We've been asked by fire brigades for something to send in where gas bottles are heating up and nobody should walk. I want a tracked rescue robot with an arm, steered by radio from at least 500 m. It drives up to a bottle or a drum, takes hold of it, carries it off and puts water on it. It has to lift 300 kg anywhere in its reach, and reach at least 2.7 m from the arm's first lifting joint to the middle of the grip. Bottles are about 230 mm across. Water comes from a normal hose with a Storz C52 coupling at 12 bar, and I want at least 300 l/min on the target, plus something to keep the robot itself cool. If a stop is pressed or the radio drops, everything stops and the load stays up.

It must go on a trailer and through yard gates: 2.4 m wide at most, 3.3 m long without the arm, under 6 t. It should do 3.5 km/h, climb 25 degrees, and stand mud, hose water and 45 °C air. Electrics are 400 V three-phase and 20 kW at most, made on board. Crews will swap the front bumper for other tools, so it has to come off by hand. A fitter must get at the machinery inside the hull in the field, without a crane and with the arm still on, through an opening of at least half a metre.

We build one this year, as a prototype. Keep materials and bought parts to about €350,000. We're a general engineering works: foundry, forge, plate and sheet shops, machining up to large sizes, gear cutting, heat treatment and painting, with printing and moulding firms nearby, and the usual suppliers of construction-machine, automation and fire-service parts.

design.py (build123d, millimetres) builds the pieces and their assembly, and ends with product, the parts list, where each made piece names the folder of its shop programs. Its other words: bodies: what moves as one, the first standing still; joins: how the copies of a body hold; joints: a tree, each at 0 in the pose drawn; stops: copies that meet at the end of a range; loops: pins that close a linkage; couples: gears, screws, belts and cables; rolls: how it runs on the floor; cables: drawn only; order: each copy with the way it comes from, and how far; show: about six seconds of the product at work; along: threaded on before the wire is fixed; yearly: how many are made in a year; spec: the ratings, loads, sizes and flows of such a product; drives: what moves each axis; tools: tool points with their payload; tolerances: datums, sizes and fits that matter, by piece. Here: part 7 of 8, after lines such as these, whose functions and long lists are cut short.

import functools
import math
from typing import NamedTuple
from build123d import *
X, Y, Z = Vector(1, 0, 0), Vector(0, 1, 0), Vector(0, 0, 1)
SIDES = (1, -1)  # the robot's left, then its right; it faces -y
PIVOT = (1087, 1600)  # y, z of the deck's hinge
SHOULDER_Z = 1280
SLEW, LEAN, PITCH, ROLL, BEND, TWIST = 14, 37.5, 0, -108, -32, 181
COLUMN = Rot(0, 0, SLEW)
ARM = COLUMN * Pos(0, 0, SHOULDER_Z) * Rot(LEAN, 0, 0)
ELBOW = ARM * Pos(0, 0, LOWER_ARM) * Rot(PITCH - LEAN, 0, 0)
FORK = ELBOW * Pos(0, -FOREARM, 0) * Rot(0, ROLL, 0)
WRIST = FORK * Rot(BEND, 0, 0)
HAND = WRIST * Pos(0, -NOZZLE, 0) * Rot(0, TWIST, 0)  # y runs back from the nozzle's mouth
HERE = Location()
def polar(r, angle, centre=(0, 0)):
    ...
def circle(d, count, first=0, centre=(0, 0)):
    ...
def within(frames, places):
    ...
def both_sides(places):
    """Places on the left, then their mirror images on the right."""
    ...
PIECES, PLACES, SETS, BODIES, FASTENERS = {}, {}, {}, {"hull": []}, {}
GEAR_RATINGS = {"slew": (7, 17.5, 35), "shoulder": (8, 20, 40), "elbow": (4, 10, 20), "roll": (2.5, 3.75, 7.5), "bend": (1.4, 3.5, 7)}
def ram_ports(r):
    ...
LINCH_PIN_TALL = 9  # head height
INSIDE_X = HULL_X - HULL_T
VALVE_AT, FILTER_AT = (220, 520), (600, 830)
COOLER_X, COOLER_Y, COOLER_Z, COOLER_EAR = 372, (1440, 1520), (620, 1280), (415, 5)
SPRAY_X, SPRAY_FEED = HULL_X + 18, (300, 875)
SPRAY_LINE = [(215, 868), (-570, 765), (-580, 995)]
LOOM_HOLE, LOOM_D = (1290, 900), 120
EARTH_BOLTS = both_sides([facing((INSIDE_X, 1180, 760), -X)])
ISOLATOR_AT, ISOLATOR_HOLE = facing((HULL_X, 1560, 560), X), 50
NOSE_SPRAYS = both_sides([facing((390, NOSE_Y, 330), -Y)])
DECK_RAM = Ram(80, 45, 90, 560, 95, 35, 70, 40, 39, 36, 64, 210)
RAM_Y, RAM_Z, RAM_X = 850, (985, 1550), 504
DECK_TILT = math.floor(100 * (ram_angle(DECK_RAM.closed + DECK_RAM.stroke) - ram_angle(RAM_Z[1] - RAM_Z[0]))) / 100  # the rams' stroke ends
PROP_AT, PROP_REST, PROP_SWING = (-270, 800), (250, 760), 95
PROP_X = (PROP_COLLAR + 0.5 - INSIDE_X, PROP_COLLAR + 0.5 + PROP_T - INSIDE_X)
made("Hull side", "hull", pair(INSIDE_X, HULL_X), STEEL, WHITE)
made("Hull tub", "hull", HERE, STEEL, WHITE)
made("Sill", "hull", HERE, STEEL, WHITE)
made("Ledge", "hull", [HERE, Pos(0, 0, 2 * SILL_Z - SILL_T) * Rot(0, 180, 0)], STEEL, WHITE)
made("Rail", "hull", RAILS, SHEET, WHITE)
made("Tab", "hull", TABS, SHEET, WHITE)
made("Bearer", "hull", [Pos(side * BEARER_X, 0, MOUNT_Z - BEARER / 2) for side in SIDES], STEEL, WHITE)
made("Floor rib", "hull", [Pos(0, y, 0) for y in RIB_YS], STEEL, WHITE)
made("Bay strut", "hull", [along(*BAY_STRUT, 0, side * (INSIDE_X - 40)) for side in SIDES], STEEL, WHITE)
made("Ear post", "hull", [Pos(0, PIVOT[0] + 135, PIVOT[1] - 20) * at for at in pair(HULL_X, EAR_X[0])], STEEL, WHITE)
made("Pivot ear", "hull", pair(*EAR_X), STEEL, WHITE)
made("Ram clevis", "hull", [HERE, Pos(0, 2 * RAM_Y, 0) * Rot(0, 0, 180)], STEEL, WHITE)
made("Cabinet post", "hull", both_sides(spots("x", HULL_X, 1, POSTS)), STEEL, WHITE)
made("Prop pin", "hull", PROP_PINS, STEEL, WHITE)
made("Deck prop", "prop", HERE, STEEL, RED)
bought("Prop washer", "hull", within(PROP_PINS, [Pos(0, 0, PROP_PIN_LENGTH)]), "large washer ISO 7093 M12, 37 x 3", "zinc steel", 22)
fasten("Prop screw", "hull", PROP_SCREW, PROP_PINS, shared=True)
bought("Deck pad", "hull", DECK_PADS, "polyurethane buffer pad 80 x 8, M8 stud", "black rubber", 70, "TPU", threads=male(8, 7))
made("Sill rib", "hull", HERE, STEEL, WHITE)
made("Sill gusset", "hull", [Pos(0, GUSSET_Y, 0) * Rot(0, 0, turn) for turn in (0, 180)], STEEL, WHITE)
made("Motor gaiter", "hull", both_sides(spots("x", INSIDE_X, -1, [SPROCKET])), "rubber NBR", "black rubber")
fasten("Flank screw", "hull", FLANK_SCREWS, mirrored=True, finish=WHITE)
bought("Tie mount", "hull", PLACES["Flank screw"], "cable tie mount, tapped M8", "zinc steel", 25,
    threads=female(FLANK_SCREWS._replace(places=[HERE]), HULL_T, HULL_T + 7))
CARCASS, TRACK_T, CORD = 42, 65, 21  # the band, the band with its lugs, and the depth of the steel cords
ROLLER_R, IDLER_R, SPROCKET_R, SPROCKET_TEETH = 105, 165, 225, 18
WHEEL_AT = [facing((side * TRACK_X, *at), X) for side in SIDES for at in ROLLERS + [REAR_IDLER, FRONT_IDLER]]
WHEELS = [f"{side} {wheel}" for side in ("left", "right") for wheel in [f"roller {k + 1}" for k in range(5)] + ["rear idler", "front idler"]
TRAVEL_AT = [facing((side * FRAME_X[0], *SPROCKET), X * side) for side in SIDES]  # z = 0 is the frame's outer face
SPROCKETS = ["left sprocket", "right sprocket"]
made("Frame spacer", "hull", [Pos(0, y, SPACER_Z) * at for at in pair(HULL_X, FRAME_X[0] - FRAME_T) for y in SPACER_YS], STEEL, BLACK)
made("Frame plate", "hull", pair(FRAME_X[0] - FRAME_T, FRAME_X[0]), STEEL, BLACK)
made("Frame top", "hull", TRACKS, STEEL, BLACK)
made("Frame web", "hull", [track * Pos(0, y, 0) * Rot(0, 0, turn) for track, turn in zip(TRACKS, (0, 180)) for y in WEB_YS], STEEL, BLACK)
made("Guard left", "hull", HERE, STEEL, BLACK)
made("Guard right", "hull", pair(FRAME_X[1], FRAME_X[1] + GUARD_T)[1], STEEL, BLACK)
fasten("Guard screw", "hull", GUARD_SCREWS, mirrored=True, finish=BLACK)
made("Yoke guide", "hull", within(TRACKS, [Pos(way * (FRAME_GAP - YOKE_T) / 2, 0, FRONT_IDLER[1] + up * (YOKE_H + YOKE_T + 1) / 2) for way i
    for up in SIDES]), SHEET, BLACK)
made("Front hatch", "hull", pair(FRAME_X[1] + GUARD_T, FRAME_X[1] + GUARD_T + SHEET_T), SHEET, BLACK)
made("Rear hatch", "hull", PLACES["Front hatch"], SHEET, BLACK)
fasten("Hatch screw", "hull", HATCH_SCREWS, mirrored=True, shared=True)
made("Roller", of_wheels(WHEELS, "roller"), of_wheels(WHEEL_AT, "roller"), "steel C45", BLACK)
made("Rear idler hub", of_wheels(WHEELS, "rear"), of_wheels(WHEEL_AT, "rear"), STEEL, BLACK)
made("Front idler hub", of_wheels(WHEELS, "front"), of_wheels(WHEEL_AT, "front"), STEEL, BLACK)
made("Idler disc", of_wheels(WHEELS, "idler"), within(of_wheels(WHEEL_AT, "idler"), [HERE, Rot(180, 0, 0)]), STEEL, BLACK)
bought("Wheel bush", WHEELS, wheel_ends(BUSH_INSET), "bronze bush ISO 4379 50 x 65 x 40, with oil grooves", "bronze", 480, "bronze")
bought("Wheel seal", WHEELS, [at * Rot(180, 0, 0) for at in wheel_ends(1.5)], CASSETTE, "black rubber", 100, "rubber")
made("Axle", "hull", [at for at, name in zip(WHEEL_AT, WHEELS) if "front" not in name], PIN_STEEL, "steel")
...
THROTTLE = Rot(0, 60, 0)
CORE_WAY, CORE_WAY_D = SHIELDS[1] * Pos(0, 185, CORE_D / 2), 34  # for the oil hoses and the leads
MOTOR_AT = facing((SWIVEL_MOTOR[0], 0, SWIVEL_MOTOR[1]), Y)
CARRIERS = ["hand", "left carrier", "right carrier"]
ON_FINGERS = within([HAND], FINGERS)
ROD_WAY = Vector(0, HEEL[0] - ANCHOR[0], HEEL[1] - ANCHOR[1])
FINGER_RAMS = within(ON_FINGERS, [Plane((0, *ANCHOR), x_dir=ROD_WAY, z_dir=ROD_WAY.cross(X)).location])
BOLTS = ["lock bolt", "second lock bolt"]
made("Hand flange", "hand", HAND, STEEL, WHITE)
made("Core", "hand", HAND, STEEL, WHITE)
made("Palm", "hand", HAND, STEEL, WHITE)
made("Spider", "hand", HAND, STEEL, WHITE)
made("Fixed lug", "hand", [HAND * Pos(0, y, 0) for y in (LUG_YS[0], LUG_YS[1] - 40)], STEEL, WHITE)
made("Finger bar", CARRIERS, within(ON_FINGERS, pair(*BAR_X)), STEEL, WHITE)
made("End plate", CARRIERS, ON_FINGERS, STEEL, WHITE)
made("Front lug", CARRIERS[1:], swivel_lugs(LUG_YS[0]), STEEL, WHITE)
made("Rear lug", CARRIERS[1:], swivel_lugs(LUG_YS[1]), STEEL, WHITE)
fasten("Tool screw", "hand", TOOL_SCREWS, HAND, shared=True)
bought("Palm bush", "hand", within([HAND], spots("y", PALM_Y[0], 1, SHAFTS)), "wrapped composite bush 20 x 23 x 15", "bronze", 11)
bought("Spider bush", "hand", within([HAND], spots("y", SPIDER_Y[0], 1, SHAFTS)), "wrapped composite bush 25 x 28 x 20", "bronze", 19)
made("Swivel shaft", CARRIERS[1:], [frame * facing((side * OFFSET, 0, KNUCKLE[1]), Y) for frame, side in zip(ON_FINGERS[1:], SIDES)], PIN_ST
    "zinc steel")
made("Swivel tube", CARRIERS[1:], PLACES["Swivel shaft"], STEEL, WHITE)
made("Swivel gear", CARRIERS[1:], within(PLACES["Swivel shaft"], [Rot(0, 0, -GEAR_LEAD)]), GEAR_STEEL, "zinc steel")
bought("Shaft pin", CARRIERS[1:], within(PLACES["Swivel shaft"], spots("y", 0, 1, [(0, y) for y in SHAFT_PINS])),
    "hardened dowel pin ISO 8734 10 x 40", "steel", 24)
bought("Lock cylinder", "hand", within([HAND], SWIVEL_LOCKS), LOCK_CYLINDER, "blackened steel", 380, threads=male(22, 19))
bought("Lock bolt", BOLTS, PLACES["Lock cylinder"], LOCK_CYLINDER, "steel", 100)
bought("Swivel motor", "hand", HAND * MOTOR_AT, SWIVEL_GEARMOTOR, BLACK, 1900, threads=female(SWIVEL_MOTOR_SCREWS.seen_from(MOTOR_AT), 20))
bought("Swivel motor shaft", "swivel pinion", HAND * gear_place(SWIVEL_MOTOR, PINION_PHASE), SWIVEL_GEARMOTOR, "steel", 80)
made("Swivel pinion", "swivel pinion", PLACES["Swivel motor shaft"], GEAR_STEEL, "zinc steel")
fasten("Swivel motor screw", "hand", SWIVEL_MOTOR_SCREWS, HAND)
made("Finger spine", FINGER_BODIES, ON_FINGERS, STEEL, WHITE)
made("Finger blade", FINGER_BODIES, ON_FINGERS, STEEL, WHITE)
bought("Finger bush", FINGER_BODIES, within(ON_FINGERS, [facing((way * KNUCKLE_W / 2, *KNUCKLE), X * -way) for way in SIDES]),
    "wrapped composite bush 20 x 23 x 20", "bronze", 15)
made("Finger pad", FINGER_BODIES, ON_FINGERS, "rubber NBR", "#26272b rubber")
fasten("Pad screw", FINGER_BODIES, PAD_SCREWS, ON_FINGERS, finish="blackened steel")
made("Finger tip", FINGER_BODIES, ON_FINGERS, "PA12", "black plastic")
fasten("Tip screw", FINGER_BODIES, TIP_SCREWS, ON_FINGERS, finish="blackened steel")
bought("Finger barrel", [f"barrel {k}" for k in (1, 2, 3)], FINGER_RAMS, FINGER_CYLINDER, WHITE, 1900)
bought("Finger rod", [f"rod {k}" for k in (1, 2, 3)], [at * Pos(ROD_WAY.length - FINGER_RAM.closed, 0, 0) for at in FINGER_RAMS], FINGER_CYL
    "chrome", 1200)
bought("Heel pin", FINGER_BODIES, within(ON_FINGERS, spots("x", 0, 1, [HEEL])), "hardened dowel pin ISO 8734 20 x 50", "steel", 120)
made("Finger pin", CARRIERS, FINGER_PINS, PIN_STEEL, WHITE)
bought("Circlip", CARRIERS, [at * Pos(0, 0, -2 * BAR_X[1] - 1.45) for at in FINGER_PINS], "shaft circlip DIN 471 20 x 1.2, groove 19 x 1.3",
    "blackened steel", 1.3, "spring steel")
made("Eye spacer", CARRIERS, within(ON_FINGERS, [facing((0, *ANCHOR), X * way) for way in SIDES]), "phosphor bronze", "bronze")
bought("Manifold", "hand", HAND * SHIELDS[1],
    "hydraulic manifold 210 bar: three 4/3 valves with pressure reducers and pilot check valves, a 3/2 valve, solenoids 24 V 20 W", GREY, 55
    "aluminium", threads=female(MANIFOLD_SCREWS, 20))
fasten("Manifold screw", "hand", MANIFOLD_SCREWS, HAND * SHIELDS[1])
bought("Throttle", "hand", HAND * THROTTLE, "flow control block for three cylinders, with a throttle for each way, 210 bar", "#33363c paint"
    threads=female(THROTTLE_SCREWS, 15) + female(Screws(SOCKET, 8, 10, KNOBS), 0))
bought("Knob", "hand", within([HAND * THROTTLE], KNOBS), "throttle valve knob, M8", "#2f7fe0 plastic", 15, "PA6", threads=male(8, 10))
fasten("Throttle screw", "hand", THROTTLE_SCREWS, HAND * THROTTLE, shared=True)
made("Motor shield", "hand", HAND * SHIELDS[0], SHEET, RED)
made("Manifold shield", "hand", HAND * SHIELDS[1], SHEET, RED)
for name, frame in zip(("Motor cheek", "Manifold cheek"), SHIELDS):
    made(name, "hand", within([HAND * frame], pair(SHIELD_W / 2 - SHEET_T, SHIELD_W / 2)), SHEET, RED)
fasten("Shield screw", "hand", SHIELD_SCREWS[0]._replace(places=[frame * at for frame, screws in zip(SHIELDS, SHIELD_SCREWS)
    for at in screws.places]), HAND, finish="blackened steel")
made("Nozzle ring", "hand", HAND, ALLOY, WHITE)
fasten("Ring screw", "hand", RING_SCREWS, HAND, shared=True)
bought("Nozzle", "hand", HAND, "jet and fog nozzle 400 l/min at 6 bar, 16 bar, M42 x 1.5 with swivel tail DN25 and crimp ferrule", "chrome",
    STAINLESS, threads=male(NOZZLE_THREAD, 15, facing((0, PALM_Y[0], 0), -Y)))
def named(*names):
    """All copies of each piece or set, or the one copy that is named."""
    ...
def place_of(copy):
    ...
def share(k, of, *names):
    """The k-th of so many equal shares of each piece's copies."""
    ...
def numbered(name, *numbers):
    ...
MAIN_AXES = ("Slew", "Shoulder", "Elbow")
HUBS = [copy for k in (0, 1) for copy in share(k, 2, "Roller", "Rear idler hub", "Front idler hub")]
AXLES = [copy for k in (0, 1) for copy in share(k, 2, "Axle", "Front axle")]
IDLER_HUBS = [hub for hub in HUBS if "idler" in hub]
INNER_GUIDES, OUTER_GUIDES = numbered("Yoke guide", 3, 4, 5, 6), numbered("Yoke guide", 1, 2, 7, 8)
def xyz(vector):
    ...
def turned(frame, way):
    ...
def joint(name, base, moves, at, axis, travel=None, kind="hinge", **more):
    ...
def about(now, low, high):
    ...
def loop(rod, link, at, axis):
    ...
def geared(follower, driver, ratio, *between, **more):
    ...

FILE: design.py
def drive(name, fixed, moving, rated, peak, speed):
    return {"joint": name, "by": named(fixed, moving), "rated": round(rated, -1), "peak": round(peak, -1), "speed": speed, "brake": True}


HANDS = ("left", "right")
LINCH_HINGES = within(PLACES["Linch pin"], [Pos(0, 0, LINCH_PIN_TALL / 2)])
GRIP = 97  # evenly spread, the tips meet at 87; swivelled, the fixed finger goes on between the other two: the tips cross, and the pads stand 23 apart
RATIO = {"slew": 520, "shoulder": 750, "elbow": 600, "roll": 320, "bend": 225, "twist": 320}
ROLL_STAGE, BELT_STAGE, SWIVEL_STAGE, EFFICIENCY = (ROLL_TEETH[1] / ROLL_TEETH[0], PULLEY_TEETH[0] / PULLEY_TEETH[1],
    SWIVEL_TEETH[1] / SWIVEL_TEETH[0], 0.8)
JOINTS = [
    *(joint(name, "hull", name, Pos(at.position), X) for name, at in zip(SPROCKETS + WHEELS, TRAVEL_AT + WHEEL_AT)),
    joint("deck", "hull", "deck", Pos(0, *PIVOT), -X, (0, DECK_TILT)),
    joint("deck prop", "hull", "prop", Pos(PROP_X[0], *PROP_AT), X, (0, PROP_SWING), after={"deck": DECK_TILT}, holds_by="hand"),
    *(joint(f"{side} ram", "hull", f"{side} ram", Pos(at.position), X) for side, at in zip(HANDS, RAMS)),
    *(joint(f"{side} rod", f"{side} ram", f"{side} rod", at, X, (-RAM_OUT, DECK_RAM.stroke - RAM_OUT), "slide") for side, at in zip(HANDS, RAMS)),
    joint("slew", "deck", "column", SLEW_AT, Z, about(SLEW, -90, 90)),
    joint("shoulder", "column", "lower arm", ARM, X, about(LEAN, -20, 90)),
    joint("elbow", "lower arm", "elbow", ELBOW, X, about(PITCH - LEAN, -90, 60)),
    joint("forearm roll", "elbow", "forearm", FORK, Y, about(ROLL, -150, 150)),
    joint("bend", "forearm", "wrist", WRIST, X, about(BEND, -100, 100)),
    joint("twist", "wrist", "hand", HAND, Y, about(TWIST, -60, 240)),
    joint("slew rotor", "deck", "slew rotor", SLEW_AT * SLEW_MOTOR, Z),
    joint("shoulder rotor", "lower arm", "shoulder rotor", ARM, X),
    joint("elbow rotor", "elbow", "elbow rotor", ELBOW, X),
    joint("roll pinion", "elbow", "roll pinion", PINION, Z),
    joint("bend input", "forearm", "bend input", FORK, X),
    joint("bend rotor", "forearm", "bend rotor", FORK * BEND_MOTOR, Z),
    joint("left swivel", "hand", "left carrier", PLACES["Swivel shaft"][0], Z, (0, SWING), after=dict.fromkeys(BOLTS, BOLT_STROKE)),
    *(joint(name, "hand", name, at, Z, (0, BOLT_STROKE), "slide") for name, at in zip(BOLTS, PLACES["Lock bolt"])),
    joint("right swivel", "hand", "right carrier", PLACES["Swivel shaft"][1], Z),
    joint("swivel pinion", "hand", "swivel pinion", HAND * MOTOR_AT, Z),
    *(entry for k, (carrier, frame, ram) in enumerate(zip(CARRIERS, ON_FINGERS, FINGER_RAMS), 1) for entry in (
        joint(f"finger {k}", carrier, f"finger {k}", frame * Pos(0, *KNUCKLE), X, (0, GRIP)),
        joint(f"barrel {k}", carrier, f"barrel {k}", ram, Y),
        joint(f"rod {k}", f"barrel {k}", f"rod {k}", ram, X, about(ROD_WAY.length - FINGER_RAM.closed, 0, FINGER_RAM.stroke), "slide"))),
    *(joint(f"{side} lock", f"{side} door", f"{side} lock", at, Z, (0, 90), holds_by=named(f"Lock housing-{k + 1}", f"Lock knob-{k + 1}"))
    for k, (side, at) in enumerate(zip(HANDS, LOCK_PLACES))),
    *(joint(f"{side} door", "hull", f"{side} door", at, Z * -way, (0, 118), after={f"{side} lock": 90}, lifts_off=True, holds_by="hand")
    for side, way, at in zip(HANDS, SIDES, HINGES[::2])),
    *(joint(f"linch ring {k}", "hull", f"linch ring {k}", at, X, (0, 170), holds_by=named(f"Linch pin-{k}", f"Linch ring-{k}"))
    for k, at in enumerate(LINCH_HINGES, 1)),
]
STOPS = [{"joint": name, "at": at, "between": named(*between)} for name, at, *between in (
    ("deck", 0, "Deck foot", "Deck pad-1"), ("deck", DECK_TILT, "Ram rod-1", "Ram barrel-1"),
    ("deck prop", 0, "Deck prop", "Prop pin-2"), ("deck prop", PROP_SWING, "Deck prop", "Prop seat"))]
LOOPS = [*(loop(f"{side} rod", "deck", Pos(way * RAM_X, RAM_Y, RAM_Z[1]), X) for side, way in zip(HANDS, SIDES)),
         *(loop(f"rod {k}", f"finger {k}", frame * Pos(0, *HEEL), X) for k, frame in enumerate(ON_FINGERS, 1))]
COUPLES = [
    *({"follows": wheel, "drive": SPROCKETS[k // 7],
        "between": [f"Idler disc-{IDLER_HUBS.index(hub) * 2 + 1}" if hub in IDLER_HUBS else hub, f"Sprocket-{k // 7 + 1}"],
        "belt": f"Track-{k // 7 + 1}"}
      for k, (wheel, hub) in enumerate(zip(WHEELS, HUBS))),
    geared("slew rotor", "slew", -RATIO["slew"], "Slew input gear", "Slew reducer output", unit=True),
    geared("shoulder rotor", "shoulder", RATIO["shoulder"], "Shoulder input gear", "Shoulder reducer output", unit=True),
    geared("elbow rotor", "elbow", RATIO["elbow"], "Elbow input gear", "Elbow reducer output", unit=True),
    geared("roll pinion", "forearm roll", -ROLL_STAGE, "Roll pinion", "Roll gear"),
    geared("bend input", "bend", -RATIO["bend"], "Bend input shaft", "Bend reducer output", unit=True),
    {"follows": "bend rotor", "drive": "bend input", "between": named("Small pulley", "Large pulley"), "belt": "Belt-1"},
    geared("right swivel", "left swivel", -1, "Swivel gear-2", "Swivel gear-1"),
    geared("swivel pinion", "left swivel", -SWIVEL_STAGE, "Swivel pinion", "Swivel gear-1"),
]


# Each servo drive's torque limit is set to what its gear bears in starting and stopping, and its overload trip to the gear's torque for 6000 h at the
# axis's speed. A load beyond that is lifted for seconds and then stands on the brakes. The controller weighs the load by the motors' currents and
# lengthens the ramps to stay under the limit (to 0.1 g with 300 kg at full reach); the tracks creep until a heavy load is drawn in to half that moment
def servo_drive(name, fixed, moving, torque, ratio, speed, gear=None, stage=1):
    """gear: its line in the gears' ratings; stage: the ratio of a spur stage after it."""
    rated = torque * ratio * stage * EFFICIENCY
    lasting, limit, _ = (1000 * stage * knm for knm in GEAR_RATINGS[gear]) if gear else (math.inf,) * 3
    return drive(name, fixed, moving, min(rated, lasting * (15 / (speed * stage / 6)) ** 0.3), min(2 * rated, limit), speed)


def ram_torque(ram, bar, lever):
    return math.pi * ram.bore**2 / 4 * bar / 10 * lever / 1000


FINGER_LEVER = 42  # the least over a finger's range
DRIVES = [
    *(drive(name, f"Travel motor-{k}", f"Travel hub-{k}", 3600, 5100, 260) for k, name in enumerate(SPROCKETS, 1)),  # 4 km/h
    drive("deck", "Ram barrel-1", "Ram rod-1", 2 * ram_torque(DECK_RAM, 160, PIVOT[0] - RAM_Y), 2 * ram_torque(DECK_RAM, 180, PIVOT[0] - RAM_Y), 5),
    servo_drive("slew", "Slew servo", "Slew rotor", 14.3, RATIO["slew"], 22.5, "slew"),
    servo_drive("shoulder", "Shoulder servo", "Shoulder rotor", 30.5, RATIO["shoulder"], 20, "shoulder"),
    servo_drive("elbow", "Elbow servo", "Elbow rotor", 19, RATIO["elbow"], 20, "elbow"),
    servo_drive("forearm roll", "Roll drive", "Roll shaft", 10, RATIO["roll"], 40, "roll", ROLL_STAGE),
    servo_drive("bend", "Bend servo", "Bend rotor", 9.5, RATIO["bend"] * BELT_STAGE, 40, "bend"),
    servo_drive("twist", "Twist actuator", "Twist output", 3.5, RATIO["twist"], 45),
    drive("left swivel", "Swivel motor", "Swivel motor shaft", 45 * SWIVEL_STAGE * 0.95, 60 * SWIVEL_STAGE, 25),
    *(drive(f"finger {k}", f"Finger barrel-{k}", f"Finger rod-{k}", ram_torque(FINGER_RAM, 160, FINGER_LEVER),
        ram_torque(FINGER_RAM, 180, FINGER_LEVER), 20) for k in (1, 2, 3)),
    *(drive(name, f"Lock cylinder-{k}", f"Lock bolt-{k}", 5000, 5700, 50) for k, name in enumerate(BOLTS, 1)),
]


def driven(distance):
    """The robot's travel, and the sprockets' turn that makes it."""
    return {"roll": distance, **dict.fromkeys(SPROCKETS, round(math.degrees(distance / (SPROCKET_R + CORD))))}


# ======================================================================================================================
# Order of assembly
# ======================================================================================================================


def put(names, way=None, travel=0, frame=HERE, **more):
    """One step: the copies come together from a direction of the frame."""
    batch = named(*names) if isinstance(names, list) else named(names)
    return [{"put": batch, **({"from": xyz(turned(frame, way).normalized()), "travel": travel} if way else {}), **more}]


def by_way(names, *moves, frame=HERE):
    """One step with several moves, from the place outward."""
    return put(names, path=[xyz(turned(frame, move)) for move in moves])


def each(names, way=Z, travel=None):
    """Steps in which each copy comes from a direction of its own place; a screw travels its length."""
    steps = {}
    for copy in named(*names) if isinstance(names, list) else named(names):
        name = copy.rsplit("-", 1)[0]
        steps.setdefault((name, tuple(xyz(turned(place_of(copy), way)))), []).append(copy)
    return [{"put": batch, "from": list(towards), "travel": travel or FASTENERS[name].length + 2} for (name, towards), batch in steps.items()]


def sides(names, travel):
    """The left copies from the left, the right ones from the right."""
    return [step for k, way in enumerate(SIDES)
        for step in put(share(k, 2, *names) if isinstance(names, list) else share(k, 2, names), X * way, travel)]


def group(name, steps, *how, **more):
    """Builds a group aside, and puts it on."""
    return [{"group": name, "steps": steps}, *(put(f"@{name}", *how, **more))]


def wheel_steps(k):
    hub, steps = HUBS[k], []
    if hub in IDLER_HUBS:
        steps = each(share(IDLER_HUBS.index(hub), 4, "Idler disc"), Z, 140)
    first, second = share(k, 14, "Wheel bush")
    return [*put(hub), *steps, *each(first, Z, 60), *put(AXLES[k], -X, 330), *each(second, Z, 70),
        *each(share(k, 14, "Wheel seal"), -Z, 25), *each(share(k, 14, "Oil plug"))]


def track_steps(k):
    side, out = HANDS[k], X * SIDES[k]
    mine = lambda *names: share(k, 2, *names)
    bolts = mine("Axle bolt")
    yoke = [*put(mine("Yoke")), *put(mine("Axle seat"), -Y, 120), *group(f"{side} front idler", wheel_steps(7 * k + 6), -Y, 300),
        *each(mine("Yoke screw")), *put(mine("Tensioner"), Y, 30), *each(mine("Tensioner screw")[:2])]
    return [
        *put(mine("Travel motor", "Travel hub"), out, 600), *each(mine("Travel motor screw")), *put(mine("Motor gaiter"), -out, 100),
        *put(mine("Sprocket"), out, 220),
        *each(mine("Sprocket screw")),
        *(step for n in range(6) for step in group(WHEELS[7 * k + n], wheel_steps(7 * k + n), Y if n == 5 else -Z, 400)), *each(bolts[6:]),
        *group(f"{side} yoke", yoke, out, 340), *each(mine("Tensioner screw")[2:]),
        *group(f"{side} guard", put(f"Guard {side}") + put(OUTER_GUIDES[2 * k:2 * k + 2], -out, 30), out, 60), *each(bolts[:6] + mine("Guard screw")),
        # endless: levered on with the tensioner let back
        *put(mine("Front hatch", "Rear hatch"), out, 20), *each(mine("Hatch screw")), *put(mine("Track"), in_place="wound")]


def tank_steps(k):
    mine = lambda *names: share(k, 2, *names)
    steps = put(mine("Tank base")) + put(mine("Tank shell"), Z, 50) + put(mine("Tank wall"), -Y, 30) + put(mine("Tank end"), Z,
        520) + each(mine("Tank boss"), Z, 20)
    return [{"group": f"tank {k + 1}", "steps": steps}, *by_way(f"@tank {k + 1}", Z * 150, X * -8 * SIDES[k], Y * 400, Z * 800),
        *each(mine("Filler cap"), Z, 220), *by_way(mine("Tank outlet"), Y * 60, Z * 900)]


def flank_steps(k):
    out, mine = X * SIDES[k], lambda *names: share(k, 2, *names)
    fender = put(mine("Fender")) + put(mine("Fender lip"), out, 30) + each(mine("Fender angle"), Z, 30)
    spray = put(mine("Spray pipe")) + each(mine("Spray nozzle"), Z, 30) + put(mine("Spray tee"), along=mine("Spray pipe")[0])
    return [*group(f"{HANDS[k]} fender", fender, out, 600), *each(mine("Fender screw")),
        *put(mine("Spray clamp")[::2], out, 40), *group(f"{HANDS[k]} spray", spray, out, 40),
            *put(mine("Spray clamp")[1::2], out, 40), *each(mine("Spray clamp screw")), *each(mine("Nose spray"), Z, 35)]


def cabinet_steps(k):
    side, out, mine = HANDS[k], X * SIDES[k], lambda *names: share(k, 2, *names)
    shell = [*put(f"Cabinet wall {side}"), *put(mine("Earth stud")[1], out, 20), *put(f"Cabinet roof {side}", out, 30),
        *put(f"Cabinet back {side}", out, 30), *put(mine("Cabinet arch"), out, 30), *put(mine("Cabinet face"), out, 30),
        *put(mine("Hinge pin"), out, 30), *put(f"Cable entry {side}", -out, 30), *each(mine("Entry screw"))]
    screws = named("Unit screw")
    resistor, power, control = screws[:2], screws[2:-2 * len(CONTROL_UNITS)], screws[-2 * len(CONTROL_UNITS):]
    if k == 0:
        inside = [*put(CONTROL_UNITS, out, 380), *each(control), *put("Board post", out, 20), *put("Safety board", out, 380), *each("Board screw")]
    else:
        shell += put("Resistor", -out, 30) + each(resistor)
        inside = [*by_way("Chiller", Z * -15, Y * -480, Z * -85, out * 400, frame=CHILLER_AT), *each("Chiller screw"), *each(["Antenna", "Stub antenna"], Z, 30),
            *by_way("Antenna nut", turned(ANTENNA, Z * -25), Z * -250, out * 400), *put(["Servo drive", "Contactors"], out, 380),
            *each(power)]
    stop = put(mine("Stop body", "Stop button"), Z, 30, STOP_BUTTONS[k])
    stop += [step for name in ("Stop nut", "Stop contacts") for step in by_way(mine(name), turned(STOP_BUTTONS[k], Z * -45), out * 300)]
    door = [*put(mine("Door")), *put(mine("Hinge socket"), -Y, 30, DOOR), *put(mine("Earth stud")[0], -out, 20), *put(mine("Door frame"), -out, 30),
        *put(mine("Door seal"), -out, 20), *put(mine("Lock housing"), out, 30), *put(mine("Lock nut"), -out, 20)]
    return [*put(mine("Hull grommet"), out, 20), *group(f"{side} cabinet", shell, out, 60), *each(mine("Cabinet screw")),
        *inside, *stop, *put(mine("Hinge ring"), Z, 30, DOOR),
        *by_way(mine("Lock tongue"), Y * -30, out * 40, frame=DOOR),
            {"group": f"{side} door", "steps": door}, *by_way(f"@{side} door", Z * 25, Y * 3, out * 40, frame=DOOR), *put(mine("Lock knob"), out, 30)]


def finger_steps(k):
    frame, mine = ON_FINGERS[k], lambda *names: share(k, 3, *names)
    steps = [*put(mine("Finger spine")), *put(mine("Finger blade"), (0, -1, 0.3), 60, frame), *each(mine("Finger bush"), -Z, 25),
        *put(mine("Finger pad"), -Y, 30, frame), *each(mine("Pad screw")),
             *put(mine("Finger tip"), (0, *polar(1, (TIP_ARC[0] + SPINE_END) / 2 + 90)), 60, frame), *each(mine("Tip screw")),
             *put(mine("Finger barrel", "Finger rod"), Y, 80, frame), *each(mine("Heel pin"), Z, 60)]
    return [*group(f"finger {k + 1}", steps, Z, 150, frame), *put(mine("Eye spacer"), Z, 60, frame), *each(mine("Finger pin"), Z, 90),
        *each(mine("Circlip"), -Z, 10)]


def carrier_steps(k):
    frame, mine = ON_FINGERS[k + 1], lambda *names: share(k, 2, *names)
    steps = put(mine("Front lug")) + put(share(k + 1, 3, "Finger bar"), Z, 60, frame) + put(mine("Swivel tube"), Y, 30, frame) + put(mine("Rear lug"),
        Y, 30, frame) + put(f"End plate-{k + 2}", Y, 30, frame)
    return [*group(CARRIERS[k + 1], steps, Z, 150, frame), *put(mine("Swivel gear"), X * SIDES[k], 150, HAND),
        *put(mine("Swivel shaft"), Y, 420, HAND), *each(mine("Shaft pin"), -Z, 60)]


def union_steps(name, travel):
    """The union slides into its seat while a key screws its stem home."""
    at, mine = PLACES[f"{name} union sleeve"][0], lambda piece: share(MAIN_AXES.index(name), 3, piece)
    steps = put([f"{name} union sleeve", f"{name} union stem"]) + each(mine("Stem seal"), Z, 20)
    return group(f"{name.lower()} union", steps, Z, travel, at) + each(mine("Union screw"))


def servo_steps(name):
    screws = share(MAIN_AXES.index(name), 3, "Servo screw") if name in MAIN_AXES else f"{name} servo screw"
    return put([f"{name} servo", f"{name} rotor"], -Z, 60, PLACES[f"{name} servo"][0]) + each(screws)


def reducer(name):
    return [f"{name} reducer case", f"{name} reducer output", f"{name} input {'shaft' if name == 'Bend' else 'gear'}"]


HULL_STEPS = [
    *put("Hull tub"), *sides("Hull side", 40), *put(["Bearer", "Battery tray", "Floor rib"], Z, 1400), *by_way("Carrier pad", Y * 140, Z * 1400),
    *put("Bay strut-1", -X, 40), *put("Bay strut-2", X, 40), *each("Rail", Z, 40), *each("Tab", Z, 40), *put("Sill rib", Z, 40), *put("Sill", Z, 30),
    *put("Cooler duct", Y, 260), *put("Prop pin", X, 60), *put("Inlet bracket", -X, 40),
    *sides(["Sill gusset", "Ledge", "Ear post", "Ram clevis", "Cabinet post", "Frame spacer"], 40),
    *sides(["Pivot ear", "Frame plate"], 40), *sides("Frame web", 40), *put("Frame top", Z, 300), *put(INNER_GUIDES, -Y, 250), *sides("Fender bracket", 40)]

POWER_STEPS = [
    *(step for k, way in enumerate(SIDES) for step in by_way(share(k, 2, "Earth bolt"), X * -150 * way, Y * -60, Z * 1000)),
    *tank_steps(0), *tank_steps(1), *by_way("Tank screw", Z * 600, Y * 330, Z * 900), *put("Engine mount", Z, 45),
    {"group": "power pack", "steps": put("Engine") + put("Generator", -Y, 40) + each("Bell screw") + put("Pump stack", -Y, 40) + each("Pump screw")},
    *by_way("@power pack", Z * 60, Y * -150, Z * 1400),
    *(step for k, way in enumerate(SIDES) for step in by_way(named("Mount screw")[1 - k::2], Z * 27, X * 72 * way + Y * 20, Z * 1400)),
    *put(["Cooler mount", "Cooler seal"], Y, 250), *put("Cooler", Y, 300), *each("Cooler screw"),
    *put("Battery", Z, 700), *put(["Battery strap", "Main fuse"], Z, 700), *each("Strap screw"),
    *(step for k, way in enumerate(SIDES) for step in by_way(share(k, 2, "Valve block"), Y * 70, X * -95 * way, Z * 1000)),
    *(step for k, way in enumerate(SIDES) for name in ("Valve screw", "Oil filter", "Filter screw")
    for step in by_way(share(k, 2, name), X * -95 * way, Z * 1000)),
    *by_way("Isolator", X * 65, Y * 250), *each("Isolator screw"),
    *(step for k, way in enumerate(SIDES) for step in by_way(share(k, 2, "Tie mount"), X * -40 * way, Y * 130, Z * 800)), *each("Flank screw"),
    *put("Deck prop", X, 30), *each("Prop washer", Z, 10), *each("Prop screw")]
BODYWORK_STEPS = [
    *put("Engine hood", Z, 60), *put("Grille", Y, 80), *each("Bay screw"), *each("Deck pad", Z, 20), *each(numbered("Camera", 1, 2), Z, 20),
    *flank_steps(0), *flank_steps(1),
    *group("hood", put("Hood") + put("Hood side left", X, 30) + put("Hood side right", -X, 30) + put(["Eye bolt", "Lamp"], Z, 30)
        + put("Hood nut", -Z, 25), -Y, 100), *each("Hood screw"),
    *put(numbered("Riser clamp", 1, 3), -X, 40),
    *group("riser", put("Riser") + put("Spray valve", along="Riser-1") + each(["Inlet valve", "Jet valve"], Z, 70) + put("Upper riser", Z, 40)
        + each("Hinge coupling-1", Z, 70), -X, 120),
    *each("Inlet screw"), *put(numbered("Riser clamp", 2, 4), -X, 60), *each("Riser screw"),
    *group("carrier", put("Carrier") + put("Hitch", -Y, 30) + put("Carrier arm", Y, 30) + put("Carrier foot", Y, 30), -Y, 100),
    *each("Carrier screw"),
    *group("bumper", put("Bumper") + each("Bumper cap", Z, 20) + put("Hoop", Z, 60)
        + put(["Inner bumper lug", "Outer bumper lug", "Hoop lug"], Y, 80), -Y, 120), *each("Hitch pin", Z, 90), *put("Linch pin", Z, 50),
    *(step for k, at in enumerate(LINCH_HINGES, 1)
    for step in put(f"Linch ring-{k}", Z, 50, turn={"at": xyz(at.position), "axis": xyz(turned(at, X)), "angle": 100}))]
DECK_STEPS = [
    *put("Deck plate"), *put(["Slew ring", "Deck beam", "Prop seat"], -Z, 40), *sides("Inner wall", 30), *put("Bulkhead", Z, 60), *put("Deck nose", -Y, 40),
    *put("Deck foot", -Z, 30), *put("Buffer block", -Y, 30), *put("Prop cheek", -Z, 100),
    *put("Ram boss-1", X, 30), *put("Ram boss-3", -X, 30),
    *(step for k, side in enumerate(HANDS)
    for step in group(f"{side} wall", put(f"Outer wall {side}") + put(f"Ram boss-{2 * k + 2}", X * -SIDES[k], 30), X * SIDES[k], 60)),
    *sides("Pivot hub", 130), *put("Wall cap", Z, 30), *put("Conduit rail", Z, 30), *put("Pipe stay", Z, 30), *put("Deck pipe", Z, 120),
    *each("Pivot bush", -Z, 45), *put("Buffer pad", -Y, 20), *each("Buffer screw"), *each("Deck switch", Z, 20),
    *each(["Hinge coupling-2", "Slew coupling"], Z, 70), *each("Bulkhead cover", Z, 20), *sides("Deck side cover", 20),
    *each(named("Red hatch screw")[:-len(FOOT_HATCH_SCREWS.places)]),
    *put("Deck conduit clamp", Z, 30, CONDUIT), *each("Deck clamp screw"), *put("Conduit", Y, 800, CONDUIT),
    *put(reducer("Slew")[:2], -Z, 100), *each(["Slew case screw", "Slew output dowel", "Slew output diamond"]), *put("Column", Z, 60), *each("Slew output screw"),
    *put("Slew plate", -Z, 40), *each([*share(0, 2, "Plate dowel"), "Slew plate screw"]),
    *group("slew motor", put(["Slew servo", "Slew rotor"]) + put("Slew input gear", Z, 60) + each("Slew gear screw"), -Z, 80),
    *each(share(0, 3, "Servo screw")),
    *union_steps("Slew", 200), *each("Drain elbow", Z, 20)]
ARM_STEPS = [
    *put("Arm right"), *group("duct", put("Duct back") + put("Foot duct", X, 40, ARM), X, 40, ARM), *each("Hose nipple", Z, 20),
    *put("Arm front", -Y, 60, ARM), *put("Arm back", Y, 60, ARM),
    *put("Foot shell", -Z, 60, ARM), *put("Arm left", X, 60, ARM), *put("Arm gusset", X, 60, ARM), *put("Foot ring", X, 30, ARM),
    *put("Head ring", Z, 30, ARM), *put("Head plate", Z, 30, ARM), *put("Head lug", X, 30, ARM), *each("Conduit gland", Z, 20), *each("Gland screw"),
    *by_way("Head elbow", X * 20, Y * -88, Z * -230, X * -120, frame=ARM), *put("Arm panel", -X, 20, ARM), *each("Panel screw")]
SHOULDER_STEPS = [
    *group("shoulder drive", put(reducer("Shoulder")) + put("Motor plate-1", -X, 40, ARM) + each(share(0, 2, "Motor plate screw"))
        + servo_steps("Shoulder") + each(["Drum dowel", "Drum diamond"]), -X, 200, ARM), *each("Drum screw"),
    *put("Drum lid", X, 120, ARM), *each(["Lid screw", "Lid dowel"]), *each(["Greaser", "Grease banjo"], Z, 20),
    *put(["Safety brake", "Shoulder encoder"], X, 100, ARM), *each("Brake screw"),
    *group("lower arm", ARM_STEPS, -X, 280, ARM), *each("Foot screw"), *each("Foot hatch", Z, 20), *each(named("Red hatch screw")[-len(FOOT_HATCH_SCREWS.places):]),
    *group("post foot", put("Post foot") + each(["Gallery plug-1", "Base seal", *numbered("Port seal", 1)], Z, 20), -X, 350, COLUMN),
    *by_way(share(0, 2, "Seal screw"), Z * 36, Y * -400, frame=COLUMN), *by_way(share(1, 2, "Seal screw"), Z * 36, Y * 290, Z * 500, frame=COLUMN),
    *put("Water post", -X, 100, COLUMN), *by_way("Post screw", Z * 140, X * -250, frame=COLUMN), *union_steps("Shoulder", 90),
    *put("Post cap", -X, 40, COLUMN), *each("Cap screw"), *put("Stop arm", -Y, 250, COLUMN), *each("Stop arm screw"),
    {"group": "strut", "steps": put("Strut") + each("Strut conduit clamp", Z, 20) + each("Strut clamp screw")},
    *by_way("@strut", Y * 50, Z * 500, frame=COLUMN), *each("Strut screw")]
ELBOW_STEPS = [
    *put("Elbow housing"), *group("elbow drive", put(reducer("Elbow")) + put("Motor plate-2", X, 40, ELBOW) + each(share(1, 2, "Motor plate screw"))
        + servo_steps("Elbow"), -X, 330, ELBOW), *each("Elbow case screw"),
    *group("roll drive", put(["Roll drive", "Roll shaft"]) + each("Roll pinion", -Z, 50) + each("Pinion washer", -Z, 20) + each("Pinion screw"), Y,
        420, ELBOW), *each(["Gearhead screw", "Nose screw"]),
    *group("motor cover", put("Motor cover") + each("Cover end", Z, 30), Y, 330, ELBOW), *each("Cover screw"),
    *each("Lobe sleeve", (*polar(1, SLEEVE_TURN - 90), 0), 150), *each("Sleeve screw"), *each(["Stop pad", "Camera-3", "Stub tail"], Z, 20),
    *each(["Loom gland", "Grease nipple", "Breather"], Z, 30)]
FOREARM_STEPS = [
    *put("Forearm tube"), *put("Fork", -Y, 30, FORK), *put("Root ring", Y, 30, FORK), *put("Root seal", Y, 40, FORK),
    *group("collar", put("Collar") + each("Collar seal", Z, 60), Y, 80, FORK), *put(["Bearing outer ring", "Bearing inner ring"], Y, 50, FORK),
    *put(["Water ring", "Water spindle"], Y, 30, FORK), *put("Roll gear", Y, 30, FORK), *each("Spindle screw")]
WRIST_STEPS = [
    *group("wrist", put("Wrist body") + each("Bend output dowel") + put("Side plate", -X, 30, WRIST) + each("Side screw")
        + put(["Side bearing outer", "Side bearing inner"], -X, 30, WRIST), -Y, 280, WRIST),
    *each("Bend case dowel"), *put(reducer("Bend"), X, 120, FORK), *each(["Bend case screw", "Bend output screw"]), *each("Trunnion", Z, 70),
    *each("Trunnion screw"),
    *group("bend drive", put("Servo plate") + servo_steps("Bend"), X, 210, FORK), *each("Servo plate screw"),
    *put("Large pulley", X, 30, FORK), *put("Belt", X, 30, FORK), *put("Small pulley", X, 30, FORK), *by_way("Pulley set screw", Y * -25, X * 30, frame=FORK),
    *put("Belt cover", X, 40, FORK), *each("Belt cover screw"), *put("Neck", -Y, 30, WRIST), *each(["Neck screw", *share(1, 2, "Plate dowel")]),
    *put(["Twist actuator", "Twist output"], -Y, 120, WRIST), *each("Actuator screw")]
HAND_STEPS = [
    *put("Core"), *put("Spider", Y, 80, HAND), *put("Hand flange", Y, 30, HAND), *put("Fixed lug", Z, 40, HAND),
    *put(share(0, 3, "Finger bar"), Z, 60, HAND), *put("End plate-1", Y, 30, HAND), *put("Palm", -Y, 70, HAND),
    *put("Palm bush", -Y, 20, HAND), *put("Spider bush", Y, 25, HAND), *by_way(["Swivel motor", "Swivel motor shaft"], Y * -45, Z * -100, frame=HAND),
    *each("Swivel motor screw"),
    *carrier_steps(0), *carrier_steps(1), *each("Swivel pinion", Z, 30),
    *(step for k in (0, 1) for step in by_way(share(k, 2, "Lock cylinder", "Lock bolt"), Y * -230, Z * -150, frame=HAND))]
ORDER = [
    *HULL_STEPS, *track_steps(0), *track_steps(1), *POWER_STEPS, *BODYWORK_STEPS,
    *put(["Ram barrel-1", "Ram rod-1"], Z, 100), *put(["Ram barrel-2", "Ram rod-2"], Z, 100), *group("deck", DECK_STEPS, Z, 800),
    *each(["Pivot pin", "Ram pin"], Z, 160), *each(["Pivot pin screw", "Ram pin screw"]),
    *cabinet_steps(0), *cabinet_steps(1), *SHOULDER_STEPS, *group("elbow", ELBOW_STEPS, X, 30, ELBOW), *each("Head screw"),
    *group("forearm", FOREARM_STEPS, -Y, 140, ELBOW), *(step for k, up in enumerate(SIDES)
    for step in by_way(share(k, 2, "Collar screw"), Y * -78, Z * 250 * up, frame=ELBOW)),
    *group("feed tube", put("Feed tube") + each("Lower feed seal", -Z, 10) + each("Feed seal", Z, 15), Z, 200, ELBOW * FEED),
    *each("Feed set screw"), *each("Feed plug", Z, 30), *each("Ring set screw"),
    *group("water block", put("Water block") + each(["Gallery plug-2", *numbered("Port seal", 2)], Z, 20)
        + put(["Swivel bearing outer", "Swivel bearing inner"], -X, 30, ELBOW)
        + group("swivel arm", put("Swivel arm") + each(["Gallery plug-3", "Hose tail"], Z, 20), -X, 30, ELBOW) + union_steps("Elbow", 120), -X, 60, ELBOW),
    *each("Block screw"),
    *put("Elbow hose", in_place="threaded"),  # bent, and pushed on at both ends
    *put("White hose clamp", along="Elbow hose-1"), *put("Red hose clamp", along="Elbow hose-1"),
    *WRIST_STEPS, *group("hand", HAND_STEPS, -Y, 30, HAND),
    *(step for numbers, angle in (((6, 1, 2), 30), ((3, 4), 150), ((5,), 255))
    for step in by_way(numbered("Tool screw", *numbers), Y * -165, turned(Rot(0, -angle, 0), X * 400), frame=HAND)),
    *each("Manifold", Z, 160), *each("Manifold screw"), *each("Throttle", Z, 120), *each("Throttle screw"), *each("Knob", Z, 20),
    *put("Nozzle ring", -Y, 40, HAND), *each("Ring screw"), *put("Nozzle", -Y, 150, HAND), *finger_steps(0), *finger_steps(1), *finger_steps(2),
    *(step for name, frame in zip(("Motor", "Manifold"), SHIELDS)
    for step in group(f"{name.lower()} shield", put(f"{name} shield") + put(f"{name} cheek", -Z, 30, HAND * frame), Z, 100, HAND * frame)),
    *each("Shield screw")]

# ======================================================================================================================
# Cables and hoses, but for the conduits and the hoses at the hinge, the elbow and the hand
# ======================================================================================================================
FRAMES = {"hull": HERE, "deck": HERE, "left ram": HERE, "right ram": HERE, "column": COLUMN, "lower arm": ARM, "elbow": ELBOW, "forearm": FORK,
    "wrist": WRIST, "hand": HAND,
          "barrel 1": HAND, "barrel 2": HAND, "barrel 3": HAND}
POWER, SIGNAL, EARTH, HOSE = "#e07818 rubber", "#3c7a46 rubber", "#a8c020 rubber", "black rubber"
SAFETY, PLUS = "#d8c020 rubber", "#b02020 rubber"


def via(body, *points, side=1, frame=None):
    """Points of a link's frame that a cable passes; side -1 mirrors them to the right."""
    return [(body, ((frame or FRAMES[body]) * Pos(side * x, y, z)).position) for x, y, z in points]


def headings(way):
    """At each point, the tangent of the curve through it and its neighbours."""
    points = [point for _, point in way]
    steps = [b - a for a, b in zip(points, points[1:])]
    return [(a / a.length**2 + b / b.length**2).normalized() for a, b in zip(steps[:1] + steps, steps + steps[-1:])]


def lane(way, u, v):
    """A shared way, moved aside so that cables lie next to each other."""
    moved, across = [], Y
    for (body, point), heading in zip(way, headings(way)):
        across = (across - heading * across.dot(heading)).normalized()
        moved.append((body, point + across * u + heading.cross(across) * v))
    return moved


def cable(d, finish, *legs):
    """A leg is a list of points, or makes one for the cable's diameter."""
    way = [point for leg in legs for point in (leg(d) if callable(leg) else leg)]
    return {"d": d, "finish": finish, "through": [[body, xyz(point), xyz(heading)] for (body, point), heading in zip(way, headings(way))]}


def socket(side, y, z, high, deep, row, frame=DOOR):
    """Out of a cabinet unit's upper (1), middle (0) or lower (-1) socket."""
    x, z = WRAP_X[0] + deep + 10, z + row * high / 3
    return via("hull", (x, y, z), (x + 12, y, z), (max(x + 62, 800), y - 10, z - 50), side=side, frame=frame)


def unit_socket(name, row):
    y, z, _, high, deep = BOXES[name]
    return socket(-1 if name == "Contactors" else 1, y, z, high, deep, row)


def drive_socket(k, row):
    return socket(-1, *DRIVES_AT[k], *DRIVE[1:], row)


def board_plug(name):
    return via("hull", *((*BOARD_PLUGS[name], z) for z in (10, 50, 150)), frame=BOARD_PLACE)


def link_socket(k, name, way):
    """Out of the rear (1) or front (-1) one of a drive's twin sockets."""
    y, z = DRIVES_AT[k]
    return socket(-1, y + way * LINK_Y, z, *DRIVE[1:], LINKS[name])


def drive_chain(name, d, finish):
    """From drive to drive: along the lower row, up, and back along the upper one."""
    hops = []
    for a, b, out, on_to in ((3, 4, 1, -1), (4, 5, 1, -1), (5, 2, 1, 1), (2, 1, -1, 1), (1, 0, -1, 1)):
        start, end = link_socket(a, name, out)[:2], link_socket(b, name, on_to)[:2]
        hops.append(cable(d, finish, start, [("hull", (start[1][1] + end[1][1]) / 2 - X * (75 if out == on_to else 30))], back(end)))
    return hops


def out_of(side, first=0, last=8):
    """A leg from a cabinet, through the next free seat of its entry frame and into the hull; first and last cut it short."""

    def leg(d):
        u, v = ENTRY_SEATS[len(ENTERING[side])]
        ENTERING[side].append(d)
        reach = 800 if side > 0 else 895
        frame = via("hull", (reach, u, v + 75), *((x, u, v) for x in (reach - 75, 640, 592, 573, 555)), side=side, frame=ENTRY_PLACE)
        return (frame + via("hull", *((x, LOOM_HOLE[0] + 0.55 * u, LOOM_HOLE[1] + 0.55 * v) for x in (450, 420)), side=side))[first:last]

    return leg


def into(side, first=0):
    return lambda d: back(out_of(side, first)(d))


def forward(side, z):
    """From the loom hole past the engine to the pump bay."""
    return via("hull", (325, 1170, z), (290, 900, z), (270, 700, z - 20), side=side)


def back(way):
    return way[::-1]


def servo_socket(body, at, servo, k):
    """Into a servo's power (0) or encoder (1) socket."""
    return via(body, *((24 * k - 12, 0.42 * servo.frame + out, 5 - 0.93 * servo.length) for out in (12, 0)), frame=at)


DOWN_BEHIND = [(345, 1320, 810), (345, 1345, 600), (315, 1410, 460), (180, 1445, 405)]
BEHIND_ENGINE = via("hull", *DOWN_BEHIND, side=-1) + via("hull", *DOWN_BEHIND[::-1])  # from right to left, low down and away from the exhaust
TO_CONDUIT = via("hull", (415, 1292, 893), (470, 1300, 912), (512, 1345, 1050), (515, 1365, 1400))
HINGE_LOOP = TO_CONDUIT[-1:] + via("hull", (512, 1400, 1640), (508, 1440, 1770)) + via("deck", (0, CONDUIT_LENGTH + 90, -15), (0, CONDUIT_LENGTH, 0),
    (0, CONDUIT_LENGTH - 30, 0), frame=CONDUIT)
SLEW_LOOP = (via("deck", (0, 30, 0), (0, 0, 0), frame=CONDUIT) + via("deck", (500, 430, 1610), (470, 375, 1400), (390, 345, 1250), (290, 350, 1235),
    (200, 375, 1320))
             + via("column", (140, 385, 1490), (100, 345, 1552)) + via("column", (0, 0, 0), frame=COLUMN * STRUT_CLAMP))
SHOULDER_LOOP = SLEW_LOOP[-1:] + via("column", (110, 235, 1558), (220, 120, 1520), (300, -20, 1450), (270, -130, 1470)) + via("lower arm",
    (0, 0, 170), (0, 0, 55), (0, 0, 10), frame=ARM * GLAND_AT)
TO_COLUMN = TO_CONDUIT + HINGE_LOOP[1:] + SLEW_LOOP
TO_ARM = TO_COLUMN + SHOULDER_LOOP[1:] + via("lower arm", (0, 0, -50), frame=ARM * GLAND_AT)
TO_HEAD = via("lower arm", (-240, 0, 480), (-330, 0, 800), (-350, 0, 1040))
ELBOW_LOOP = via("lower arm", (-350, 0, 1110), (-365, 60, 1215), (-425, 120, 1300), (-440, 195, 1365), (-360, 265, 1375),
    (-250, 300, 1290)) + via("elbow", (-110, 335, 20), (-15, 275, 0), (0, BARREL_REAR, 0))
TO_ELBOW = TO_ARM + TO_HEAD + ELBOW_LOOP
THROUGH_ROOT = {name: via("forearm", (x, ROOT_SEAL_Y[1] + 8, z), (x, ROOT_SEAL_Y[0] - 8, z)) for name, (_, (x, z)) in ROOT_SEATS.items()}
TO_FOREARM = (via("elbow", (45, 145, 35), (95, 85, 70), (112, 0, 72), (92, -85, 62), (30, -140, 20), (0, -200, 0)) + THROUGH_ROOT["cables"]
    + via("forearm", (-35, 400, 35)))
TO_WRIST = via("forearm", (-45, 310, 66), (-28, 228, 72), (-35, 160, 52), (-30, 100, 35)) + via("wrist", (-30, 0, 10), (-25, -100, 10),
    (-8, -150, 12))
TO_HAND = via("wrist", (0, -200, 14)) + via("hand", (-15, 480, 8), (-15, 240, 8)) + via("hand", (0, 0, -10), (0, 0, 22), frame=HAND * CORE_WAY)
UNDER_DRIVES = via("hull", (-735, 0, -222), (-790, 100, -205), (-830, 165, -150), frame=DOOR)
LANES = [polar(10, 51 * k, (17 * way, 0)) for k in range(7) for way in SIDES]


def servo_cables(k, way, end, inner=()):
    """Motor and brake in one cable, and the encoder in another."""
    y, z = DRIVES_AT[k]
    down = via("hull", (-905, y - 15, z - 185), frame=DOOR) if z > 0 else []
    return [cable(d, finish, drive_socket(k, -row), down, out_of(-1, 0 if down else 1), lane(way, *LANES[2 * k + row]),
        lane(inner, 0, 12 * row - 5) if inner else [], end(row)) for row, (d, finish) in enumerate(((12, POWER), (7, SIGNAL)))]


def across(d, finish, start, *end, first=0):
    """From the left cabinet to the right one."""
    return cable(d, finish, start, out_of(1), back(BEHIND_ENGINE), into(-1, first), *end)


def up_the_arm(d, finish, start, way, *end):
    """From the left cabinet straight into the conduit."""
    return cable(d, finish, start, out_of(1, last=6), way[2:], *end)


def finger_hose(k, port, *points):
    x = ram_ports(FINGER_RAM)[port]
    return cable(12, HOSE, via(f"barrel {k + 1}", (x, 0, 35), (x, 0, 60), frame=FINGER_RAMS[k]), via("hand", *points),
                 via("hand", *((16 * k - 16, PALM_Y[1] + y, 174 - 34 * port) for y in (100, 60)), frame=HAND * THROTTLE))


def earth(side, k):
    """Away from the earth stud of a door (0), a cabinet (1) or the hull (2)."""
    return via(f"{HANDS[side < 0]} door" if k == 0 else "hull", (0, 0, 16), (0, 0, 45),
        frame=EARTH_BOLTS[side < 0] if k == 2 else EARTH_STUDS[k + 2 * (side < 0)])


def solenoid_lead(d, finish, start, side, y, first=0):
    x, top = INSIDE_X - 40, VALVE_AT[1] + 110
    return cable(d, finish, start, out_of(1, first), forward(1, 740), via("hull", (230, 420, 740)),
        via("hull", *[(0, 400, 900)] * (side < 0), (300, y + 40, top + 85), (x, y, top + 12), (x, y, top), side=side))


def flank_lines(side):
    name = HANDS[side < 0]
    return [
        *(cable(26, HOSE, via("hull", (68, 265 - 155 * (side < 0), z), (170, 290, z + 20), (262, 470, z + 30), (280, 620, z + 20), (357, 712, z + 20),
            side=side)) for z in (505, 565)),  # pump to travel motor
        cable(16, HOSE, via("hull", (62, 0, 520), (180, 20, 520), (330, 80, 510), (390, 125, 500), side=side)),  # auxiliary pump to valve block
        cable(16, HOSE, via("hull", (390, 315, 540), (370, 400, 640), (370, 490, 830), (377, 550, 850), side=side)),  # and back through the filter
        cable(16, HOSE, via("hull", (377, 650, 850), (385, 750, 800), (390, 950, 680), (350, 1300, 675), (315, COOLER_Y[0], 675), side=side)),  # to the cooler
        cable(8, HOSE, via("hull", (68, 70, 600), (200, 300, 620), (290, 600, 600), (357, 712, 555), side=side)),  # the track brake's release
        cable(8, HOSE, via("hull", (68, 45, 600), (205, 280, 635), (290, 600, 625), (357, 712, 610), side=side)),  # the travel motor's second speed
        cable(16, HOSE, via("hull", (357, 777, 622), (355, 772, 655), (315, 690, 675), (240, 450, 680), (110, 315 - 175 * (side < 0), 690),
            *((25, 300 - 170 * (side < 0), z) for z in (660, 625)), side=side)),  # its case drains into the pump's
        cable(38, HOSE, via("hull", (130, 1300, 800), (200, 1330, 800), (285, 1385, 800), (305, COOLER_Y[0], 800), side=side)),  # coolant
        *(cable(12, HOSE, via("hull", (350, 250, 500), (300, 330, 620), side=side), back(forward(side, 780 + 15 * n)),
            via("hull", (420, 1275, 865), (500, 1250, 900), (504, 1225, 1060), side=side),
                via(f"{name} ram", (RAM_X, 1000, RAM_Z[0] + x), (RAM_X, RAM_Y + 57, RAM_Z[0] + x), side=side))
                for n, x in enumerate(ram_ports(DECK_RAM))),
        cable(18, HOSE, via("hull", (0, 0, 75), (0, 0, 85), frame=SADDLE),
            via("hull", (-515, 1262, 830), (-480, 1275, 885), (-420, 1280, 880), (-335, 1180, 840), (-300, 800, 850)),
            via("hull", (200, 480, 860), (370, 370, 872), (435, 300, 872), (SPRAY_X, *SPRAY_LINE[0]), side=side)),
        cable(12, HOSE, via("hull", (200, 480, 860), (300, 370, 800), (325, 50, 620), (400, -290, 500), (408, -570, 390), side=side),
            via("hull", (0, 0, -45), (0, 0, -28), frame=NOSE_SPRAYS[side < 0])),
        solenoid_lead(8, SIGNAL, unit_socket("Valve driver", -1), side, VALVE_AT[0] + SOLENOIDS[2]),
        solenoid_lead(6, SAFETY, unit_socket("Stop contactors", 0), side, VALVE_AT[0] + side * SOLENOIDS[3], first=1),  # the dump valve
        cable(6, HOSE, unit_socket("Computer", 0), out_of(1), forward(1, 880), via("hull", (150, 520, 865)) if side < 0 else [],
            via("hull", (300, 430, 885), (410, 350, 898), (426, 290, 899), (426, 250, 899), (426, 200, 899), (426, -230, 899), (426, -280, 899),
            (423, -310, 900), (405, -340, 916), (410, -340, 936), (425, -336, 942), (455, -325, 945), (485, -320, 990), (485, -355, 1018), side=side)),  # camera
        cable(5, HOSE, unit_socket("Computer", 0), out_of(1), forward(1, 860), via("hull", (150, 540, 835), (-150, 510, 850)) if side < 0 else [],
            via("hull", (280, 480, 820), (300, 450, 680), (310, 385, 590), (320, 315, 690), side=side),  # a loop, for the deck to rise
            via("deck", (340, 330, 870), (370, 300, 975), (380, 0, 980), (340, -300, 990), side=side),
            via("deck", *((0, 0, z) for z in (-30, -12, 12, 30)), frame=both_sides([SWITCH_WAY])[side < 0]),
            via("deck", (418, -438, 995), (387, -470, 995), (385, -482, 995), side=side)),  # deck switch
        cable(5, SIGNAL, unit_socket("Computer", 1), *([out_of(1, last=6)] if side > 0 else [out_of(1), back(BEHIND_ENGINE),
            via("hull", (-420, 1280, 890), (-490, 1260, 925))]), via("hull", (515, 1225, 1080), side=side),
            via(f"{name} ram", (RAM_X, 1000, 1130), (RAM_X, RAM_Y + DECK_RAM.tube / 2, 1130), side=side)),  # the ram's stroke sensor
        cable(5, EARTH, earth(side, 0), via("hull", (865, -150, -330), (820, -175, -410), (730, -190, -415), (680, -190, -340), side=side, frame=DOOR),
            back(earth(side, 1))),  # it hangs in a loop, for the door to open
        cable(7, EARTH, earth(side, 1), via("hull", (700, -165, -260), side=side, frame=DOOR), out_of(side, 2), via("hull", (355, 1235, 830), side=side),
            back(earth(side, 2))),
    ]


def isolator_lead(k):
    return via("hull", *((*circle(26, 3, 90)[k], z) for z in (-60, -85)), frame=ISOLATOR_AT)


def to_drum(x, r):
    """From the strut down to the second brake or its encoder."""
    return via("column", (130, 225, 1530), (x - 10, 135, 1440), (x, r + 55, 1325), (x, r + 10, SHOULDER_Z), (x, r, SHOULDER_Z))


def from_coupling(body, at):
    return via(body, (0, 0, COUPLING_END), (0, 0, COUPLING_END + 10), frame=at)

WATER = [
    cable(HINGE_HOSE[0], "#2a2a2c rubber", from_coupling("hull", PLACES["Hinge coupling"][0]), via("deck", (-503, 1200, 1828)),
        back(from_coupling("deck", PLACES["Hinge coupling"][1]))),
    cable(SLEW_HOSE[0], HOSE, from_coupling("deck", PLACES["Slew coupling"][0]),
        via("deck", (40, 520, 1050), (0, 330, 810)), via("deck", (0, 0, ELBOW_TAIL + 30), (0, 0, ELBOW_TAIL), frame=SLEW_AT * SLEW_UNION * SLEW_TAIL)),
    cable(14, HOSE, via("deck", (0, 0, DRAIN_END), (0, 0, DRAIN_END + 5), frame=SLEW_AT * SLEW_UNION),
        via("deck", (-45, -20, 650), (-110, -50, 610), (-130, -60, 560))),  # the drain, past the pumps to the hull's drained floor
    cable(40, HOSE, via("lower arm", (0, 0, 34), (0, 0, 60), frame=ARM * DUCT_PORT), via("lower arm", (-300, 55, 420), (-372, 85, 700)),
        via("lower arm", (0, -80, 32), (0, -HEAD_NIPPLE, 32), frame=ARM * HEAD_ELBOW)),
    cable(32, HOSE, via("forearm", (70, 735, 0), (42, 700, -16)), THROUGH_ROOT["hose"],
        via("forearm", (8, 530, -44), (-35, 330, -66), (-28, 228, -72), (-30, 160, -50), (-30, 100, -30)),
        via("wrist", (-31, 0, -14), (-25, -100, -5), (-5, -160, -12)),
          via("hand", (10, 480, -6), (10, 200, -6), (0, PALM_Y[1] + 45, 0))),
]
CONDUITS = [*(cable(LOOP_D, "black plastic", way) for way in (HINGE_LOOP, SLEW_LOOP, SHOULDER_LOOP)),
    *(cable(SLEEVE_D, "#8a2f1c rubber", lane(TO_ELBOW, SLEEVE_D / 2 * way, 0)[-len(ELBOW_LOOP):]) for way in SIDES)]
SUPPLY = [
    cable(20, POWER, via("hull", (-60, 575, 750), (-150, 585, 750)), back(forward(-1, 800)), into(-1, 2), UNDER_DRIVES,
        back(unit_socket("Contactors", -1)[:2])),
    *(cable(12, POWER, unit_socket("Contactors", 1)[:2], via("hull", (-905, DRIVES_AT[k][0] + 65, DRIVES_AT[k][1] + 85), frame=DOOR),
        back(drive_socket(k, 1)[:2])) for k in range(6)),
    cable(10, POWER, unit_socket("Contactors", -1), via("hull", (-35, -290, -70), (-35, -CHILLER[1] / 2, -70), frame=CHILLER_AT)),
    *drive_chain("DC link", 9, POWER),
    cable(9, POWER, link_socket(3, "DC link", -1), out_of(-1, last=6), via("hull", (-490, -100, -345), frame=DOOR),
        back(socket(1, *BOXES["Resistor"][:2], *BOXES["Resistor"][3:], 1, RESISTOR_AT)[:2])),
    cable(14, PLUS, via("hull", (250, 75, 470), (248, 100, 515), (230, 330, 660)), back(forward(1, 700)), into(1), back(unit_socket("Converter", -1))),
    cable(14, HOSE, via("hull", (180, 1270, 600), (215, 1270, 602), (320, 1280, 760)), into(1), back(unit_socket("Converter", -1))),  # back to the engine
    cable(14, HOSE, via("hull", (250, -180, 458), (220, -170, 510), (-100, -120, 520), (-350, 70, 510), (-370, 100, 458))),  # the batteries in series
    # starter and alternator, and from there the jump post
    cable(16, PLUS, via("hull", (250, 50, 470), (215, 110, 505), (235, 400, 470), (260, 700, 470), (255, 830, 520), (235, 880, 560))),
    cable(16, PLUS, via("hull", (225, 1110, 560), (235, 1250, 555), (270, 1480, 545)), back(isolator_lead(2))),
    # their return, from the engine through the isolator
    cable(16, HOSE, via("hull", (150, 1330, 500), (155, 1400, 505), (230, 1510, 540)), back(isolator_lead(1))),
    cable(16, HOSE, isolator_lead(0), via("hull", (0, 1530, 530), (-280, 1450, 490), (-320, 1250, 470), (-260, 700, 480), (-230, 200, 480),
        (-330, -140, 500), (-370, -180, 458))),
    cable(10, EARTH, via("hull", (-180, 1180, 600), (-300, 1180, 660)), back(earth(-1, 2))),
